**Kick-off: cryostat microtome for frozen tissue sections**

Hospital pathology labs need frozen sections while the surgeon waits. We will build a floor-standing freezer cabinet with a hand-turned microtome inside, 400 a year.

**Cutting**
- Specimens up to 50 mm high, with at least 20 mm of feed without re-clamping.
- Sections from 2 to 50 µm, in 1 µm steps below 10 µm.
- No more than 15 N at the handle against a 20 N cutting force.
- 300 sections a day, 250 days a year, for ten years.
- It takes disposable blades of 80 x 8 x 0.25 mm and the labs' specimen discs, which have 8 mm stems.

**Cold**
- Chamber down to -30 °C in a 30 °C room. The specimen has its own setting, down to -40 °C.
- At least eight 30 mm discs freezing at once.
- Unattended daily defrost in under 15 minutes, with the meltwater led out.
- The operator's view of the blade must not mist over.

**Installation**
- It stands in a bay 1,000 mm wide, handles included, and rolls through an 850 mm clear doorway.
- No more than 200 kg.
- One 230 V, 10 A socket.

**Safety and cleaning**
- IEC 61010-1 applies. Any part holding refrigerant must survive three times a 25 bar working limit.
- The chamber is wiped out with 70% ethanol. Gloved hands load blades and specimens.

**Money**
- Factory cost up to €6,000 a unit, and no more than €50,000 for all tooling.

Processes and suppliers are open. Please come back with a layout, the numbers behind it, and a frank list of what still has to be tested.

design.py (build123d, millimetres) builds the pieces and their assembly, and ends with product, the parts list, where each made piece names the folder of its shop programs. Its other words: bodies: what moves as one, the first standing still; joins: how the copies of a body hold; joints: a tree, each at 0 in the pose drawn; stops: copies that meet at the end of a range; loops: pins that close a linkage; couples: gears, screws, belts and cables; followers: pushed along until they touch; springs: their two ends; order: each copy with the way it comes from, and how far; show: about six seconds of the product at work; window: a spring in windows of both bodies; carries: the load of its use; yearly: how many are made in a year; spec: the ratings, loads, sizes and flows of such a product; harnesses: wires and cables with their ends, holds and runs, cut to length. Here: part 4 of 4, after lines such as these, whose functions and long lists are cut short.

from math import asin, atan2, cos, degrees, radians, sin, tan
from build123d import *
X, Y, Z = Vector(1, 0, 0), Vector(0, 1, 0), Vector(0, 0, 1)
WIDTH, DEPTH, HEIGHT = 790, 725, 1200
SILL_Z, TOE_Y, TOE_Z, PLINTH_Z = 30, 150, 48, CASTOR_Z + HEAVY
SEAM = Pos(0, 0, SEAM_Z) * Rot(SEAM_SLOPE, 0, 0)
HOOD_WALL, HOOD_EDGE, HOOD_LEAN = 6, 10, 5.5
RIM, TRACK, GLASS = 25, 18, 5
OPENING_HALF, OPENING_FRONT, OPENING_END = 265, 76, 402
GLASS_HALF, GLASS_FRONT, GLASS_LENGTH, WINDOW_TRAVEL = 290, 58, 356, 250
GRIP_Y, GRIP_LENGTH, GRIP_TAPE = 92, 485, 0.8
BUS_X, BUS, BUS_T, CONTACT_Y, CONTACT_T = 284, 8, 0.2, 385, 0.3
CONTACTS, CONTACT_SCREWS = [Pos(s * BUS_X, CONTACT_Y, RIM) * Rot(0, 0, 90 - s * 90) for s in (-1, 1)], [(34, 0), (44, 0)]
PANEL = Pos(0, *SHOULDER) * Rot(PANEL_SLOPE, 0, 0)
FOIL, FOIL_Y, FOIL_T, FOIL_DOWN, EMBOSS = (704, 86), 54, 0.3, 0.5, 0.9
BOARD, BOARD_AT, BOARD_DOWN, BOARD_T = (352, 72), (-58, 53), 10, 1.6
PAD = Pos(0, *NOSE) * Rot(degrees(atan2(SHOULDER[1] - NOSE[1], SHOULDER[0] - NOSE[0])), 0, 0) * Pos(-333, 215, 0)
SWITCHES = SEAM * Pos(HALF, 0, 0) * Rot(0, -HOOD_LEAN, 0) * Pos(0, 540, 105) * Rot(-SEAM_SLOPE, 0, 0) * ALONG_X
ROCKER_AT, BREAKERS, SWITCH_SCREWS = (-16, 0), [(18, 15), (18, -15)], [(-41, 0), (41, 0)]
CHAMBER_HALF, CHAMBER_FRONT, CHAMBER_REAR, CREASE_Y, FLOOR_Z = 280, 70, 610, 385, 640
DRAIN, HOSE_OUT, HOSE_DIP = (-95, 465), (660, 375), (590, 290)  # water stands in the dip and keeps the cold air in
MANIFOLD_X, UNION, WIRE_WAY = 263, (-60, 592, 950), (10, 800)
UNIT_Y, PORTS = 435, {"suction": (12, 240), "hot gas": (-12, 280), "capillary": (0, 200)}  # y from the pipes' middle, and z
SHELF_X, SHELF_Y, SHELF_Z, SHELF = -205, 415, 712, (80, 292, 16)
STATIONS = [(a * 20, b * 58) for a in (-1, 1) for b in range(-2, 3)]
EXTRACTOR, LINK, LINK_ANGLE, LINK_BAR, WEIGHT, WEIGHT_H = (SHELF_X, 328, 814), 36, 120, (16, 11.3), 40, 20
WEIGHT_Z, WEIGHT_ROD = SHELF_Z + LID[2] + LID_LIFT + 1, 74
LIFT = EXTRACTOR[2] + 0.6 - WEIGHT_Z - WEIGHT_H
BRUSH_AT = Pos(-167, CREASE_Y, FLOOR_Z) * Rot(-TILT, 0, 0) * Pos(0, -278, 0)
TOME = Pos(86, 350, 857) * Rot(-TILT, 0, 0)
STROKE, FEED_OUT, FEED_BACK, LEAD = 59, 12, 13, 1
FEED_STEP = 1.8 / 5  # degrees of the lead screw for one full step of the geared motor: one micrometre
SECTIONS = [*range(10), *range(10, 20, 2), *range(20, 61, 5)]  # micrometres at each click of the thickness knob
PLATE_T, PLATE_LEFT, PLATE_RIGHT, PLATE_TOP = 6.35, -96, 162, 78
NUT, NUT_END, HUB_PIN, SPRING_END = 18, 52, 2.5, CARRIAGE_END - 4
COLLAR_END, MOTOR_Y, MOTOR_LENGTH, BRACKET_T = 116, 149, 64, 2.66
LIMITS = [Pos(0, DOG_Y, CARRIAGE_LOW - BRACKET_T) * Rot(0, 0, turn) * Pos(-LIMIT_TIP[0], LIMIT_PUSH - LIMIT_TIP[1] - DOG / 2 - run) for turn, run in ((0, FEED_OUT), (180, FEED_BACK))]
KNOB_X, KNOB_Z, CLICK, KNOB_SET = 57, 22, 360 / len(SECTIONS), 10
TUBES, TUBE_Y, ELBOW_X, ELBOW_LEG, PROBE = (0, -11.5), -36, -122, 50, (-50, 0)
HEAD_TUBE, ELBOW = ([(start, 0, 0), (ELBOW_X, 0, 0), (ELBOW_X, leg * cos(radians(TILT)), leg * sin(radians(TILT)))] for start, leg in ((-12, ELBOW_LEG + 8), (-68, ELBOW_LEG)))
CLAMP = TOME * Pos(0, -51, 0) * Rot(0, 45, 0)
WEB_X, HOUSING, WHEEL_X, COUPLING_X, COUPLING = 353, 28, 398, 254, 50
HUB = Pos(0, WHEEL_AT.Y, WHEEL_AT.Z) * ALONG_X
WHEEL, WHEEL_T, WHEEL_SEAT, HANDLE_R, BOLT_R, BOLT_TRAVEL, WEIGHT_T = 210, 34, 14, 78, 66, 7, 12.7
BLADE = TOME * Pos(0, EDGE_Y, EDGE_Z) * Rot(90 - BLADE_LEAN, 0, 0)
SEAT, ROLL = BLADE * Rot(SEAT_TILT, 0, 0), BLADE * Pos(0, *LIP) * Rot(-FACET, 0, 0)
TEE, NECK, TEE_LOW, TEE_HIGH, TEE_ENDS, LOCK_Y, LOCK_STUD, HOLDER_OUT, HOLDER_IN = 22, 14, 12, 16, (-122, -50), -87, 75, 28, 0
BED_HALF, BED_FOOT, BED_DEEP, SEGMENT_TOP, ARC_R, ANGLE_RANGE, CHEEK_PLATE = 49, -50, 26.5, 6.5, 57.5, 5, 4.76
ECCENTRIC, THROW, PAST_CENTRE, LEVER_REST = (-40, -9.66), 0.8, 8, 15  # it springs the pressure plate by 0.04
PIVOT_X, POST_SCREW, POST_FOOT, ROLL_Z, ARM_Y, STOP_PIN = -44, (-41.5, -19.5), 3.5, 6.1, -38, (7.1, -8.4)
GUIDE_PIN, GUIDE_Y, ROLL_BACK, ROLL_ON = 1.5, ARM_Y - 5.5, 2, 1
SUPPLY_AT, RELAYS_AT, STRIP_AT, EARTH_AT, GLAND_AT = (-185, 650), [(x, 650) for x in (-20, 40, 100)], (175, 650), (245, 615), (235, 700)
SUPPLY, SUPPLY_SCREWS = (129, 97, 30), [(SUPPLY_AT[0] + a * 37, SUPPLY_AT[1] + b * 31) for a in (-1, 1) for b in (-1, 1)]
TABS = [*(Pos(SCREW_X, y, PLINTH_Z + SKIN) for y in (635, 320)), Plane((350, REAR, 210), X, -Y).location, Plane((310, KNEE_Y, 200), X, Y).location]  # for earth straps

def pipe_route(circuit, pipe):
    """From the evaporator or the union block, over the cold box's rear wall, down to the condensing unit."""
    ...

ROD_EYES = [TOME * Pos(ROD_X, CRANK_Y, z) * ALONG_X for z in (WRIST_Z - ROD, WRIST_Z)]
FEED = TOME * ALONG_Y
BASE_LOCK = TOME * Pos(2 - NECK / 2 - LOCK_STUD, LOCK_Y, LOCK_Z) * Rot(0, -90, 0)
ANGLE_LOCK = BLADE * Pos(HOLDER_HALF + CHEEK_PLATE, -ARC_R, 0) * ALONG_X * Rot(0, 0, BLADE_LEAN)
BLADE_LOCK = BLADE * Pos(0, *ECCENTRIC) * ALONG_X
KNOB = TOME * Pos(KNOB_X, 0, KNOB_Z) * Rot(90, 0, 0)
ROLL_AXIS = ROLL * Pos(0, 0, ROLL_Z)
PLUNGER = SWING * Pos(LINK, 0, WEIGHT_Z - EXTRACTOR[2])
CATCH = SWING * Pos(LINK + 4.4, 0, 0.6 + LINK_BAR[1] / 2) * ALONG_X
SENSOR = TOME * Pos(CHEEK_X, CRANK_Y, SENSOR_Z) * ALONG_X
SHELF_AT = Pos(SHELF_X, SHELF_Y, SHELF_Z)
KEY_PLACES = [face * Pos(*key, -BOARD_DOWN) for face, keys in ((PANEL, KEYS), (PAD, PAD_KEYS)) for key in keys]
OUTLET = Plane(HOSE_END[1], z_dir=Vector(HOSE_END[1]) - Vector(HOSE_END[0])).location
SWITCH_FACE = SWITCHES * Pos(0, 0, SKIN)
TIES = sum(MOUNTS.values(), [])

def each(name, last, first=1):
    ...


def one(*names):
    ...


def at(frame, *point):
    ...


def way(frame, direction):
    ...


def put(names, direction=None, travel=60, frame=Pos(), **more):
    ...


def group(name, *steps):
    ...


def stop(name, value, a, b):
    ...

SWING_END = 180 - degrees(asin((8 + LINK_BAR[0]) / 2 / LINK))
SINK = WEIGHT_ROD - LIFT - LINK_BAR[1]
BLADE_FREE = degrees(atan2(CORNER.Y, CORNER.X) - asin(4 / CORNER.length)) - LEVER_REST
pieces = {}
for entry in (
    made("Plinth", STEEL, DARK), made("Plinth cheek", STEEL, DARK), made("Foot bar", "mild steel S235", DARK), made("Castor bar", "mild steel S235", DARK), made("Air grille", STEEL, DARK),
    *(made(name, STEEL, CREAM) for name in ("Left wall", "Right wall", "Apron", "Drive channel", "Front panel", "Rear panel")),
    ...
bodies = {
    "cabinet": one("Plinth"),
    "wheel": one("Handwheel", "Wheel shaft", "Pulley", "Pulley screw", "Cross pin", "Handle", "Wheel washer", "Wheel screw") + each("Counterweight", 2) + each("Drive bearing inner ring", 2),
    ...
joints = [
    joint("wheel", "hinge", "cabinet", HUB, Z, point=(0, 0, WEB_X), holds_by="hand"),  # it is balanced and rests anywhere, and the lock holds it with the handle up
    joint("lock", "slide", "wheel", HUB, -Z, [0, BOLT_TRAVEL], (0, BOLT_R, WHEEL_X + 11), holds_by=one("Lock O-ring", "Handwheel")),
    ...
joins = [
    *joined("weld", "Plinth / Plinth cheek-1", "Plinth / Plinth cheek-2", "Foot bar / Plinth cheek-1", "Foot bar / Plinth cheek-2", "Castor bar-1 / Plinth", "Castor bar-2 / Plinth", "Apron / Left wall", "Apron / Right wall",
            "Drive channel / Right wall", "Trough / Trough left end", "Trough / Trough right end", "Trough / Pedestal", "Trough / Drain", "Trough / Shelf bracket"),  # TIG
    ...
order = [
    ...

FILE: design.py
    group("microtome", put("Base"), put("Column, T-piece", Z, 30, TOME), put(each("Frame screw", 2) + each("Frame screw", 6, 5), -Z, 40, TOME),
          put(each("Rail", 2) + each("Rail block", 2), X, 30), put([f"Rail screw-{k}" for k in (1, 2, 4, 5, 6, 8)], X, 30),
          put("Rail screw-3, Rail screw-7", X, 30, aside={name: way(TOME, -45 * Z) for name in each("Rail block", 2)}), put("@carriage", X, 120), put(each("Carriage screw", 8), X, 60),
          put("@rod", X, 30), put("Pin clip-2", -Y, 20, TOME), put("@crank", X, 70), put(each("Frame screw", 4, 3), -Z, 40, TOME), put("Pin clip-1", -Y, 12, TOME),
          put("Front plate", -Y, 25, TOME), put(each("Front plate screw", 3), -Y, 20, TOME), put("Thickness switch, Thickness switch shaft", Y, 30, TOME),
          put("Switch nut", -Y, 20, TOME), put("Thickness knob", -Y, 20, TOME), put("Knob screw", -Z, 12, TOME),
          put("Insulating ring", -Y, 20, TOME), put("@head", -Y, 30, TOME), put("Head screw", -Z, 20, TOME),
          put("Microtome cover", Z, 210, TOME), put(each("Cover screw", 2), Z, 20, TOME), put("Coupling", X, 30), put("Cross pin-3", Z, 40, TOME)),
    put("@microtome", [-42 * X, 420 * Z]), put(each("Base screw", 3), Z, 30, TOME),
    group("anti-roll", put("Anti-roll frame"), put("Anti-roll glass", -Z, 20, ROLL), put(each("Gap screw", 2), Z, 20, ROLL), put("Anti-roll rod", -Y, 20, ROLL),
          put("Anti-roll spring", -Y, 50, ROLL), put("Anti-roll arm", -Y, 40, ROLL), put("Anti-roll guide pin", -Z, 10, ROLL), put("Anti-roll nut", -Y, 20, ROLL)),
    group("bed", put("Blade bed"), put("Segment", -Y, 20, BLADE), put(each("Bed screw", 2), -Y, 25, BLADE), put("Eccentric", X, 80), put("Blade lever stop", X, 20), put("Blade lever", X, 20),
          put("Hub pin-2", Y, 20, BLADE_LOCK * Rot(0, 0, LEVER_REST)), put("Push pin", Z, 20, BLADE), put("Blade", Z, 10, BLADE), put("Pressure plate", Z, 20, BLADE), put(each("Pressure plate screw", 2), Z, 20, BLADE),
          group("post", put("Anti-roll post"), put("Anti-roll stop", -Y, 20, ROLL)), put("@post", Z, 20, BLADE), put("Post screw", Z, 20, BLADE), put("@anti-roll", Z, 30, ROLL), put("Pivot screw-2", -Y, 30, ROLL)),
    group("holder", put("Holder base"), put("Angle cheek", X, 20), put(each("Angle cheek screw", 2), X, 20), put("@bed", Y, 40, BLADE), put("Angle lever", X, 30)),
    put("@holder", [way(TOME, -76 * Y), 200 * Z]), put("Base lever", -X, 80),
    group("head pipes", put("Union block"), put("Head capillary, Head suction pipe", Z, 900)), put("@head pipes", Z, 850), put("Union screw", -Y, 30),
    group("evaporator", put("Evaporator fins"), put("Coil bracket-2", -X, 30), put("Hairpin, Coil tube-1, Coil tube-2", -X, 560), put("Coil bracket-1", X, 30), put("Manifold", X, 20), put("Shelf pipe", -X, 20),
          put("Chamber suction pipe", Y, 20), put("Chamber hot gas pipe", [9 * Y, 30 * X]), put("Chamber capillary", [9 * Y, 30 * X])),
    put("@evaporator", Z, 850), put(each("Coil screw", 4), -Y, 20), put("Evaporator cover", [-10 * Y, -150 * Y + 10 * Z]), put(each("Evaporator screw", 2), -Y, 20),
    put("Chamber pipe seal, Head pipe seal", in_place="poured"), put(each("Pipe sleeve", 2), in_place="opened"),
    *(put(names, [130 * Z, -185 * Y, 250 * Z]) for names in ("Freezing shelf", each("Shelf screw", 2), "Specimen disc", "Shelf cover")),
    group("extractor", put("Extractor arm"), put("Extractor wave washer", Z), put("Extractor link", Z), put("Pivot screw-1", Z),
          put("Extractor rod", Z, 100), put("Extractor weight", -Z), put("Extractor knob", Z), put("Extractor catch, Extractor catch ball", Z, 20, CATCH)),
    put("@extractor", Z, 300), put(each("Extractor screw", 2), [15 * X, -30 * Y, 300 * Z]), put("Brush shelf", Z, 60, BRUSH_AT), put(each("Brush shelf screw", 2), Z, 40, BRUSH_AT),
    group("wheel", put("Handwheel"), put("Counterweight-1", -X, 30), put("Counterweight-2", -X, 30), put("Handle", X, 20),
          group("lock", put("Lock bolt"), put("Lock O-ring", X, 20), put("Lock pin", Z, 20)), put("@lock", -X, 40)),
    put("@wheel", X, 40), put("Wheel washer", X, 20), put("Wheel screw", X, 30),
    put("Rim", Z), put("Window", Z, 30, SEAM), put("Grip tape, Bus bar-1, Bus bar-2", Z, 30, SEAM), put("Window grip", Z, 30, SEAM),
    put(each("Window contact", 2), Z, 30, SEAM), put(each("Contact screw", 4), Z, 30, SEAM), put("Roof foam", Z, 30, SEAM),
    group("lamp", put("Lamp bridge"), put("Lamp, Window wiper", -Z, 15, SEAM)), put("@lamp", Z, 50, SEAM), put(each("Bridge screw", 2), Z, 30, SEAM),
    put(each("Tie mount", 7), [45 * Z, 160 * Y]), put(each("Tie mount", 12, 8), Y, 100), put(each("Tie mount", 20, 13), Z, 50, SEAM),
    group("controls", put("Control board"), put(each("Key switch", 12) + each("Key cap", 12), Z, 20, PANEL)),
    group("feed keys", put("Feed board"), put(each("Key switch", 14, 13) + each("Key cap", 14, 13), Z, 20, PAD)),
    group("foil", put("Keypad foil"), put(each("Display filter", 3), -Z, 10, PANEL)), group("feed foil", put("Feed foil"), put(each("Lamp filter", 2), -Z, 10, PAD)),
    group("switches", put("Switch plate"), put("Mains switch", Z, 30, SWITCHES), put(each("Breaker", 2), -Z, 30, SWITCHES), put(each("Breaker nut", 2), Z, 20, SWITCHES)),
    group("hood", put("Hood"), put("@controls", -Z, 40, PANEL), put(each("Board screw", 9), -Z, 20, PANEL), put("@feed keys", -Z, 40, PAD), put(each("Board screw", 11, 10), -Z, 20, PAD),
          put("@foil", Z, 10, PANEL), put("@feed foil", Z, 10, PAD), put("@switches", Z, 45, SWITCHES), put(each("Switch plate screw", 2), Z, 20, SWITCHES)),
    put("@hood", Z, 120), *(put(each("Hood screw", k + 1, k), [-45 * Z, 30 * s * X, 330 * Y], frame=SEAM) for k, s in ((1, 1), (3, -1))), put("Mat", Z, 10),
    put("Earth washer-2", Z, 20), put("Earth nut-2", Z, 20), group("front", put("Front panel"), put("Earth tab-4", Y, 20)), group("rear", put("Rear panel"), put("Earth tab-3", -Y, 20)),
    put("@front", -Y), put(each("Front screw", 6), -Y, 20), put("Card plate", -Y, 10), put("@rear", Y), put(each("Rear screw", 6), Y, 20),
    put("Air grille-1", X, 20), put("Air grille-2", -X, 20), put(each("Side screw", 4), X, 20), put(each("Side screw", 8, 5), -X, 20),
]


def end(on, by, point, out, row=None, frame=Pos(), **more):
    return {"on": one(on)[0], "by": by, "at": at(frame, *point), "out": way(frame, out), **({"row": way(frame, row)} if row else {}), **more}


def plug(ref, board="Control board-1", **more):
    return {"board": board, "ref": ref, **more}


def tab(k):
    return end(f"Earth tab-{k}", "spade 6.3", (0, 0, 3), Z, X, TABS[k - 1])


def ties(d, *numbers, side=0):
    """Holds for a bundle of that diameter."""
    return {f"t{k}": {"tie": f"Tie mount-{k}", "at": at(TIES[k - 1], 0, side, 5 + d / 2), "along": way(TIES[k - 1], X)} for k in numbers}


def stuck(on, point, along, frame=Pos(), by="tape"):
    return {"by": by, "on": one(on)[0], "at": at(frame, *point), "along": way(frame, along)}


def chain(net, wire, *pins):
    """Pins in turn, with the amps between them."""
    return [[net, a, b, wire, amps] for a, amps, b in zip(pins[::2], pins[1::2], pins[2::2])]


LIVE, NEUTRAL, EARTH = (f"1.5 mm2 {colour}" for colour in ("brown", "blue", "green-yellow"))
TERMINAL_Z, SUPPLY_END = PLINTH_Z + 10, SUPPLY_AT[0] + SUPPLY[0] / 2
HOSE_FRAME = TOME * Pos(0, TUBE_Y, sum(TUBES) / 2)
harnesses = [
    {"name": "Cord", "after": "Earth nut-1",
     "ends": {"wall": {"by": "open", "at": [620, 740, 4], "out": [-1, 0, 0]}, "jacket": {"by": "strip", "at": [*GLAND_AT, PLINTH_Z + 22], "along": [0, 0, 1]},
              "strip": end("Terminal strip", "ferrule", (STRIP_AT[0] + 11, STRIP_AT[1], TERMINAL_Z), X, Y, pitch=11), "earth": end("Earth stud", "ring M5", (*EARTH_AT, PLINTH_Z + 5.3), X, Z)},
     "holds": {"gland": {"by": "Cord gland-1", "at": [*GLAND_AT, PLINTH_Z - 12], "along": [0, 0, 1]}},
     "runs": [["wall", 535, [400, 780, 4], [250, 755, 8], "gland", 34, "jacket"], ["jacket", 130, [232, 672, 160], "strip"], ["jacket", 185, [270, 660, 165], [292, 630, 125], "earth"]],
     "cables": [{"kind": "3x1.5 grey mains cable", "d": 7.1, "from": "wall", "to": "jacket", "cores": [["L", "1", "1", "brown", 7], ["N", "2", "2", "blue", 7], ["PE", "3", "3", "green-yellow", 0]]}],
     "wires": [["L", "jacket.1", "strip.1", LIVE, 7], ["N", "jacket.2", "strip.2", NEUTRAL, 7], ["PE", "jacket.3", "earth.1", EARTH, 0]]},
    {"name": "Mains", "after": "Tie mount-20",
     "ends": {"earth": end("Earth stud", "ring M5", (*EARTH_AT, PLINTH_Z + 6.3), -X, Z), "strip": end("Terminal strip", "ferrule", (STRIP_AT[0] - 11, STRIP_AT[1], TERMINAL_Z), -X, Y, pitch=11),
              "switch": end("Mains switch", "spade 6.3", (*ROCKER_AT, -22), -Z, X, SWITCH_FACE,
                            pins={str(k): at(SWITCH_FACE * Pos(ROCKER_AT), x, y, -22) for k, (x, y) in enumerate(((-5, -6), (5, -6), (-5, 6), (5, 6)), 1)}),
              **{f"breaker{k}": end(f"Breaker-{k}", "spade 6.3", (*p, -34), -Z, X, SWITCH_FACE, pitch=11) for k, p in enumerate(BREAKERS, 1)},
              **{f"relay{k}": end(f"Relay-{k}", "ferrule", (x, y - 30, TERMINAL_Z), -Y, X, pitch=25.4) for k, (x, y) in enumerate(RELAYS_AT, 1)},
              **{name.lower(): end(f"{name} condensing unit", "ferrule", (s * 135, UNIT_Y + 125, PLINTH_Z + 75), Y, X, pitch=8) for name, s in (("Chamber", 1), ("Head", -1))},
              "supply": end("Power supply", "ferrule", (SUPPLY_END, SUPPLY_AT[1] - 20, TERMINAL_Z), X, Y, pitch=9.5)},
     "holds": ties(9.5, 1, 2, 3, 4, 8, 10, 13),
     "runs": [["t1", 74, "t2", 128, "t3", 47, "t4", 110, [-132, 586, 135], "head"], ["t1", 53, "relay3"], ["t2", 44, "relay2"], ["t3", 49, "relay1"],
              ["t4", 95, [-78, 604, 122], [-92, 628, 118], "supply"], ["earth", 160, [190, 606, 130], [145, 595, 178], "chamber"],
              ["t1", 130, [115, 602, 145], "chamber"], ["t1", 125, [120, 605, 135], [135, 645, 130], "strip"],
              {"via": ["t1", 510, [175, 590, 150], [195, 660, 350], [200, 670, 500], "t8", 415, [200, 668, 700], "t10", 295, [205, 690, 1050], [270, 697, 1090], [325, 660, 1080], "t13"], "cover": "sleeve"},
              ["t13", 165, "switch"], ["t13", 145, "breaker1"], ["t13", 135, "breaker2"]],
     "wires": [*chain("L", LIVE, "strip.1", 7, "switch.1"), *chain("N", NEUTRAL, "strip.2", 7, "switch.2"), *chain("L_ON", LIVE, "switch.3", 7, "breaker1.1", 2.5, "breaker2.1"),
               *chain("N_ON", NEUTRAL, "switch.4", 7, "chamber.2", 2.5, "head.2", 0.3, "supply.2"), *chain("PE", EARTH, "earth.1", 0, "chamber.3", 0, "head.3", 0, "supply.3"),
               *chain("L1", LIVE, "breaker1.2", 4.4, "relay3.1"), *chain("L1", LIVE, "breaker1.2", 0.1, "relay2.1"), *chain("L2", LIVE, "breaker2.2", 2.5, "relay1.1", 0.3, "supply.1"),
               *chain("CHAMBER_L", LIVE, "relay3.2", 4.4, "chamber.1"), *chain("DEFROST_L", LIVE, "relay2.2", 0.1, "chamber.4"), *chain("HEAD_L", LIVE, "relay1.2", 2.2, "head.1")]},
    {"name": "Rear earth strap", "after": "Tie mount-20",
     "ends": {"earth": end("Earth stud", "ring M5", (*EARTH_AT, PLINTH_Z + 7.3), -Y, Z), "body": tab(1), "panel": tab(3)},
     "runs": [["earth", 200, [275, 585, 135], [350, 610, 160], "body"], ["body", 170, [365, 650, 200], "panel"]], "wires": chain("PE", EARTH, "earth.1", 0, "body.1", 0, "panel.1")},
    {"name": "Front earth strap", "after": "Tie mount-20", "ends": {"body": tab(2), "panel": tab(4)},
     "runs": [["body", 200, [372, 305, 190], [345, 305, 235], "panel"]], "wires": chain("PE", EARTH, "body.1", 0, "panel.1")},

    {"name": "Control", "after": "Tie mount-20",
     "ends": {"J1": plug("J1"), "J2": plug("J2"), "supply": end("Power supply", "ferrule", (SUPPLY_END, SUPPLY_AT[1] + 20, TERMINAL_Z), X, Y, pitch=9.5),
              **{f"relay{k}": end(f"Relay-{k}", "ferrule", (x, y + 30, TERMINAL_Z), Y, X, pitch=25.4) for k, (x, y) in enumerate(RELAYS_AT, 1)},
              "lamp": end("Lamp", "lead", (-150, 385, 50), -X, Y, SEAM),
              **{f"heater{k}": end(f"Window contact-{k}", "solder", (52, 0, CONTACT_T), Z, Y, SEAM * contact) for k, contact in enumerate(CONTACTS, 1)}},
     "holds": {**ties(6.5, 11, 14, 15, 16, side=3.6), **ties(2.5, 17, 18, 19, 20, side=3.6), **ties(6.5, 7, 9, 12), **ties(4.5, 5, 6),
               "web": stuck("Lamp bridge", (-300, OPENING_END - 2.5, 42), X, SEAM)},
     "runs": [{"via": ["t16", 105, "t15", 150, "t14", 305, [-328, 660, 1080], [-270, 700, 1092], [-205, 692, 1050], "t11", 175, "t12", 245, "t9", 530, [-180, 705, 200], [-130, 709, 122], "t7"], "cover": "grey sleeve"},
              ["J1", 185, "t16"], ["t16", 210, [-290, 425, 1080], "J2"], ["t16", 145, at(SEAM, -342, 408, 40), "web", 155, "lamp"],
              ["t15", 135, at(SEAM, -350, 420, 60), "heater1"], ["t16", 115, "t17", 135, "t18", 145, "t19", 145, "t20", 120, at(SEAM, 320, 410, 58), "heater2"],
              ["t7", 92, "t6", 62, "t5", 42, "relay3"], ["t7", 75, "relay1"], ["t6", 42, "relay2"], ["t7", 135, [-50, 690, 135], [-80, 675, 125], "supply"]],
     "wires": [*chain("+12V_IN", "AWG22 red", "J1.1", 1.5, "supply.1", 0.03, "relay1.1", 0.02, "relay2.1", 0.01, "relay3.1"), *chain("GND", "AWG22 black", "J1.2", 1.5, "supply.2"),
               *([net, f"J1.{pin}", f"relay{k}.2", "AWG24 orange", 0.01] for k, (net, pin) in enumerate((("HEAD", 4), ("DEFROST", 5), ("CHAMBER", 3)), 1)),
               ["+12V", "J2.1", "lamp.1", "AWG24 red", 0.35], ["LAMP_RETURN", "J2.2", "lamp.2", "AWG24 black", 0.35],
               ["HEATER", "supply.3", "heater1.1", "AWG18 red", 2.5], ["HEATER_RETURN", "supply.4", "heater2.1", "AWG18 black", 2.5]]},
    {"name": "Chamber", "after": "Tie mount-20",
     "ends": {**{ref: plug(ref, fitted_in_place=True) for ref in ("J4", "J5", "J7")}, "motor": end("Feed motor", "lead", (-21, MOTOR_Y + MOTOR_LENGTH - 8, 0), -X, Z, TOME),
              "chamber": end("Chamber sensor", "lead", (WIRE_WAY[0], CHAMBER_REAR - 2.5, 890), -Z, X), "head": end("Head sensor", "lead", (-26, *PROBE), -X, Z, TOME),
              "stroke": end("Stroke sensor", "lead", (0, 0, 45), Z, X, SENSOR), "knob": end("Thickness switch", "lead", (0, 0, -PLATE_T - 18), -Z, X, KNOB),
              **{f"limit{k}": end(f"Limit switch-{k}", "lead", (s * 9.9, 0, -3.2), s * X, Y, TOME * LIMITS[k - 1]) for k, s in ((1, -1), (2, 1))}},
     "holds": {**ties(6.5, 11, 14, 15, 16, 17, side=-3.6), **ties(4, 18, side=-3.6), **ties(6, 21), **ties(3, 22, 23),
               "grommet": stuck("Grommet", (WIRE_WAY[0], CHAMBER_REAR, WIRE_WAY[1]), Y, by="glue"), "elbow": {"tie": "Elbow-1", "at": at(HOSE_FRAME, -85, 0, -16.5), "along": [1, 0, 0]}},
     "runs": [{"via": ["t17", 115, "t16", 105, "t15", 150, "t14", 295, [-320, 660, 1080], [-268, 692, 1088], [-195, 686, 1050], "t11", 360, [-140, 660, 880], [-55, 658, 845], [5, 672, 815], "grommet"], "cover": "sleeve"},
              ["J5", 190, "t17"], ["t17", 185, [-195, 420, 1080], "J4"], ["t17", 135, "t18", 185, [25, 420, 1080], "J7"], ["grommet", 120, [10, 580, 830], "chamber"],
              ["grommet", 65, "t21", 170, [10, 580, 700], "motor"], ["t21", 435, [-20, 570, 690], [-35, 430, 750], "elbow", 70, "head"],
              ["t21", 265, [25, 585, 680], [60, 510, 700], "t23"], ["t23", 105, at(TOME, -24, 95, -42), at(TOME, -26, 60, -38), "limit1"], ["t23", 45, "limit2"],
              {"via": ["t21", 375, [30, 598, 700], [140, 590, 700], "t22"], "cover": "sleeve"}, ["t22", 95, "knob"], ["t22", 125, at(TOME, 85, 70, -12), at(TOME, 120, 60, -25), "stroke"]],
     "wires": [*([net, f"J4.{k}", f"motor.{k}", f"AWG24 {colour} silicone", 1] for k, (net, colour) in enumerate((("A1", "red"), ("A2", "blue"), ("B1", "green"), ("B2", "black")), 1)),
               *([net, f"J5.{k}", pin, "AWG26 black PTFE", 0] for k, (net, pin) in enumerate((("NTC1", "chamber.1"), ("GND", "chamber.2"), ("NTC2", "head.1"), ("GND", "head.2")), 1)),
               *([net, f"J7.{k}", pin, "AWG26 grey PTFE", 0.01] for k, (net, pin) in enumerate((
                   ("+12V", "stroke.1"), ("GND", "stroke.2"), ("STROKE", "stroke.3"), ("+5V", "knob.1"), ("THICKNESS", "knob.2"), ("GND", "knob.3"),
                   ("AT_FRONT", "limit1.1"), ("GND", "limit1.2"), ("AT_REAR", "limit2.1"), ("GND", "limit2.2")), 1))]},
    {"name": "Feed keys", "after": "Board screw-11",
     "ends": {"J3": plug("J3"), "keys": plug("J1", "Feed board-1")},
     "holds": {"slope": stuck("Hood", (0, 110, -HOOD_WALL - 2.4), Y, PAD), "top": stuck("Hood", (-260, 450, HEIGHT - HOOD_WALL - 2.4), X)},
     "runs": [{"via": ["keys", 170, "slope", 230, [-330, 410, 1130], "top", 180, [-150, 470, 1175], "J3"], "cover": "ties"}],
     "wires": [[net, f"J3.{k}", f"keys.{k}", f"AWG24 {colour}", 0] for k, (net, colour) in enumerate((
         ("BACK", "white"), ("FORWARD", "yellow"), ("GND", "black"), ("+5V", "red"), ("AT_REAR", "grey"), ("AT_FRONT", "violet")), 1)]},
    {"name": "Head hoses", "after": "Union screw-1",  # their end fittings are brazed in
     "ends": {"head": end("Head tube", "fitting", at(HOSE_FRAME, *HEAD_TUBE[-1]), Y, Z, pitch=10),
              "wall": end("Union block", "fitting", (*UNION[:2], UNION[2] - 20), -Z, X, pitch=12)},
     "runs": [{"via": ["head", 305, "wall"], "cover": "conduit 22"}],
     "cables": [{"kind": f"black {name} hose, PTFE in stainless braid", "d": d, "from": "head", "to": "wall"} for name, d in (("suction", 8), ("liquid", 5))]},
]


def mouth(pipe):
    return at(Pos(pipe_route("chamber", pipe)[-1]), 0, 0, 10)


def act(name, joint_name, grip, point, by, *curve):
    return {"act": name, "joint": joint_name, "from": curve[0][0], "to": curve[-1][0], "grip": one(grip)[0], "at": point, "hold": "Plinth-1",
            "by": [one(*pair.split(" / ")) if " / " in pair else pair for pair in by], "curve": [list(p) for p in curve], "source": "worked"}


acts = [
    act("sash", "window", "Window grip", at(SEAM, 0, GRIP_Y - 7, TRACK + GLASS + 8), ["Window / Rim", "Window wiper / Window"], (0, 26), (3, 22), (WINDOW_TRAVEL, 22)),
    act("park the heat extractor", "extractor lift", "Extractor knob", at(PLUNGER, 0, 10, WEIGHT_H + WEIGHT_ROD + 8), ["Extractor rod / Extractor link", "Extractor catch ball / Extractor rod"], (-SINK, 4), (-1, 4), (0, 0)),
    act("take the disc from the shelf", "disc", "Specimen disc", at(SHELF_AT * Pos(STATIONS[5]), 15, 0, SHELF[2] + 4), ["Specimen disc / Freezing shelf", "ice"], (0, 1.5), (0.5, 0.1), (15, 0.1)),
    act("clamp the disc", "disc screw", "Disc screw", at(CLAMP, 0, 0, 43), ["Disc screw / Specimen head", "the disc's stem"], (360, 5), (20, 5), (0, 300)),
    act("clamp the blade", "blade clamp", "Blade lever", at(BLADE_LOCK * Rot(0, 0, LEVER_REST), 34, 0, BED_HALF + 6), ["Eccentric / Push pin", "the pressure plate's bending"], (BLADE_FREE, 0.2), (26, 0.2), (12, 14), (0, 8)),
    act("clamp the clearance angle", "angle clamp", "Angle lever", at(ANGLE_LOCK, 41, 4, 26), ["Angle lever / Angle cheek"], (90, 12), (15, 12), (0, 1500)),
    act("clamp the blade holder", "base clamp", "Base lever", at(BASE_LOCK, 41, 4, 26), ["Base lever / T-piece"], (90, 12), (15, 12), (0, 1500)),
    act("knob detent", "thickness", "Thickness knob", at(KNOB, 0, 0, 9), ["Thickness switch / Thickness switch shaft"], (0, 10), (CLICK / 4, 80), (CLICK / 2, 10), (0.75 * CLICK, -60), (CLICK, 10)),
    act("key press", "forward key", "Key cap-14", at(KEY_PLACES[13], 0, 0, BOARD_DOWN - FOIL_DOWN + EMBOSS), ["the switch's dome"], (0, 0.5), (0.15, 2.5), (0.25, 1.3), (0.3, 4)),
    act("turn the handwheel", "wheel", "Handle", at(HUB, 0, HANDLE_R, WHEEL_X + WHEEL_T + 35), ["grease"], (0, 3), (90, 2), (180, 3), (270, 4), (360, 3)),
    act("fold the anti-roll plate", "anti-roll", "Anti-roll nut", at(ROLL_AXIS, 0, ARM_Y - 46, 0), ["Anti-roll arm / Pivot screw-2"], (0, 0.6), (90, 0), (100, -0.1)),
    act("lock the handwheel", "lock", "Lock pin", at(HUB, 0, WHEEL / 2 + 4, WHEEL_X + 11), ["Lock O-ring / Handwheel"], (0, 5), (0.5, 3.5), (BOLT_TRAVEL, 3.5)),
]

product = {
    "name": "Cryostat microtome",
    "yearly": 400,
    "pieces": pieces,
    "bodies": bodies,
    "joins": joins,
    "joints": joints,
    "stops": [stop("lock", 0, "Lock pin", "Handwheel"), stop("lock", BOLT_TRAVEL, "Lock bolt", "Right wall"),
              stop("feed", -FEED_BACK, "Feed cylinder", "Feed key"), stop("feed", FEED_OUT, "Feed cylinder", "Feed key"),
              stop("holder", -HOLDER_OUT, "Base lever", "T-piece"), stop("holder", HOLDER_IN, "Base lever", "T-piece"), stop("base clamp", 0, "Base lever", "T-piece"),
              stop("angle", -ANGLE_RANGE, "Angle lever", "Angle cheek"), stop("angle", ANGLE_RANGE, "Angle lever", "Angle cheek"), stop("angle clamp", 0, "Angle lever", "Angle cheek"),
              stop("blade clamp", 0, "Blade lever", "Blade lever stop"), stop("blade clamp", BLADE_FREE, "Blade lever", "Segment"),
              stop("anti-roll", 0, "Gap screw-2", "Pressure plate"), stop("anti-roll", 100, "Anti-roll arm", "Anti-roll stop"),
              *(stop("anti-roll height", value, "Anti-roll guide pin", "Anti-roll arm") for value in (-ROLL_BACK, ROLL_ON)),
              stop("window", 0, "Window", "Rim"), stop("window", WINDOW_TRAVEL, "Window", "Rim"),
              stop("extractor lift", -SINK, "Extractor knob", "Extractor link"), stop("extractor lift", LIFT, "Extractor weight", "Extractor link"),
              *(stop("extractor swing", s * SWING_END - LINK_ANGLE, "Extractor rod", "Extractor arm") for s in (-1, 1)),
              stop("shelf cover.slide", 0, "Shelf cover", "Shelf bracket"),
              stop("disc", 0, "Specimen disc", "Freezing shelf")],
    "loops": [{"between": ["rod", "stroke"], "at": at(ROD_EYES[1], 0, 0, 0), "axis": [1, 0, 0]}],
    # Each time the crank passes its sensor, with the specimen above the blade, the motor makes as many full steps as the knob has micrometres
    "couples": [{"follows": "transfer", "drive": "wheel", "between": ["Pulley-2", "Pulley-1"], "belt": "Belt-1"},
                {"follows": "crank", "drive": "transfer", "ratio": 1, "between": ["Coupling-1", "Cross pin-2"]},
                {"follows": "feed", "drive": "screw", "ratio": LEAD / 360, "between": ["Feed nut-1", "Lead screw-1"]}],
    "followers": [*({"joint": f"{name} limit", "between": [f"Limit plunger-{k}", "Feed dog-1"], "toward": -1} for k, name in enumerate(("front", "rear"), 1)),
                  {"joint": "anti-roll height", "between": one("Anti-roll nut", "Anti-roll arm"), "toward": 1},
                  {"joint": "extractor catch", "between": one("Extractor catch ball", "Extractor rod"), "toward": -1}],
    "springs": [{"copy": "Feed spring-1", "from": ["feed", at(FEED, 0, 0, NUT_END)], "to": ["stroke", at(FEED, 0, 0, SPRING_END)]},
                {"copy": "Anti-roll spring-1", "from": ["anti-roll", at(ROLL_AXIS, 0, ARM_Y - 0.1, 0)], "to": ["anti-roll height", at(ROLL_AXIS, 0, -24, 0)]}],
    "harnesses": harnesses,
    "order": order,
    "carries": [{"on": ["Mat-1"], "newtons": 100}],
    "spec": {"size": [897, DEPTH, HEIGHT], "grams": 168000, "volts": 230, "watts": 1600, "acts": acts,
             "wetted": one("Trough", "Drain", "Specimen disc", "Blade", "Pressure plate", "Anti-roll glass"), "meets": ["water", "ethanol"], "range_c": [-50, 35], "celsius": [-35, 40],
             "work": [{"drive": "wheel", "by": "hand", "out": "stroke", "travel": STROKE, "newtons": 20},
                      {"drive": "screw", "by": "motor", "out": "feed", "travel": FEED_OUT + FEED_BACK, "newtons": 20, "rated": 800}],
             "loads": [{"on": "Specimen head-1", "newtons": 50, "way": way(TOME, Z)}, *({"in": name, "bar": 25} for name in one("Hairpin", "Coil tube", "Shelf pipe", "Specimen head"))],
             "flows": [{"of": "refrigerant R404A", "bar": 25, "in": mouth("capillary"), "out": mouth("suction"), "bore": 0.8},
                       {"of": "refrigerant R404A", "bar": 25, "in": mouth("hot gas"), "out": mouth("suction"), "bore": 5.5},
                       {"of": "water", "bar": 0, "in": [*DRAIN, FLOOR_Z - 4], "out": at(OUTLET, 0, 0, -20), "bore": 9}]},
    "show": [{"light": True, "seconds": 0.5}, {"move": {"window": WINDOW_TRAVEL}, "seconds": 1.2}, {"move": {"screw": 1800}, "seconds": 0.8},
             {"move": {"wheel": 1080, "screw": 1800 + 3 * SECTIONS[KNOB_SET] * FEED_STEP}, "seconds": 3.5, "steady": True}, {"move": {"anti-roll": 100}, "seconds": 0.8}],
}
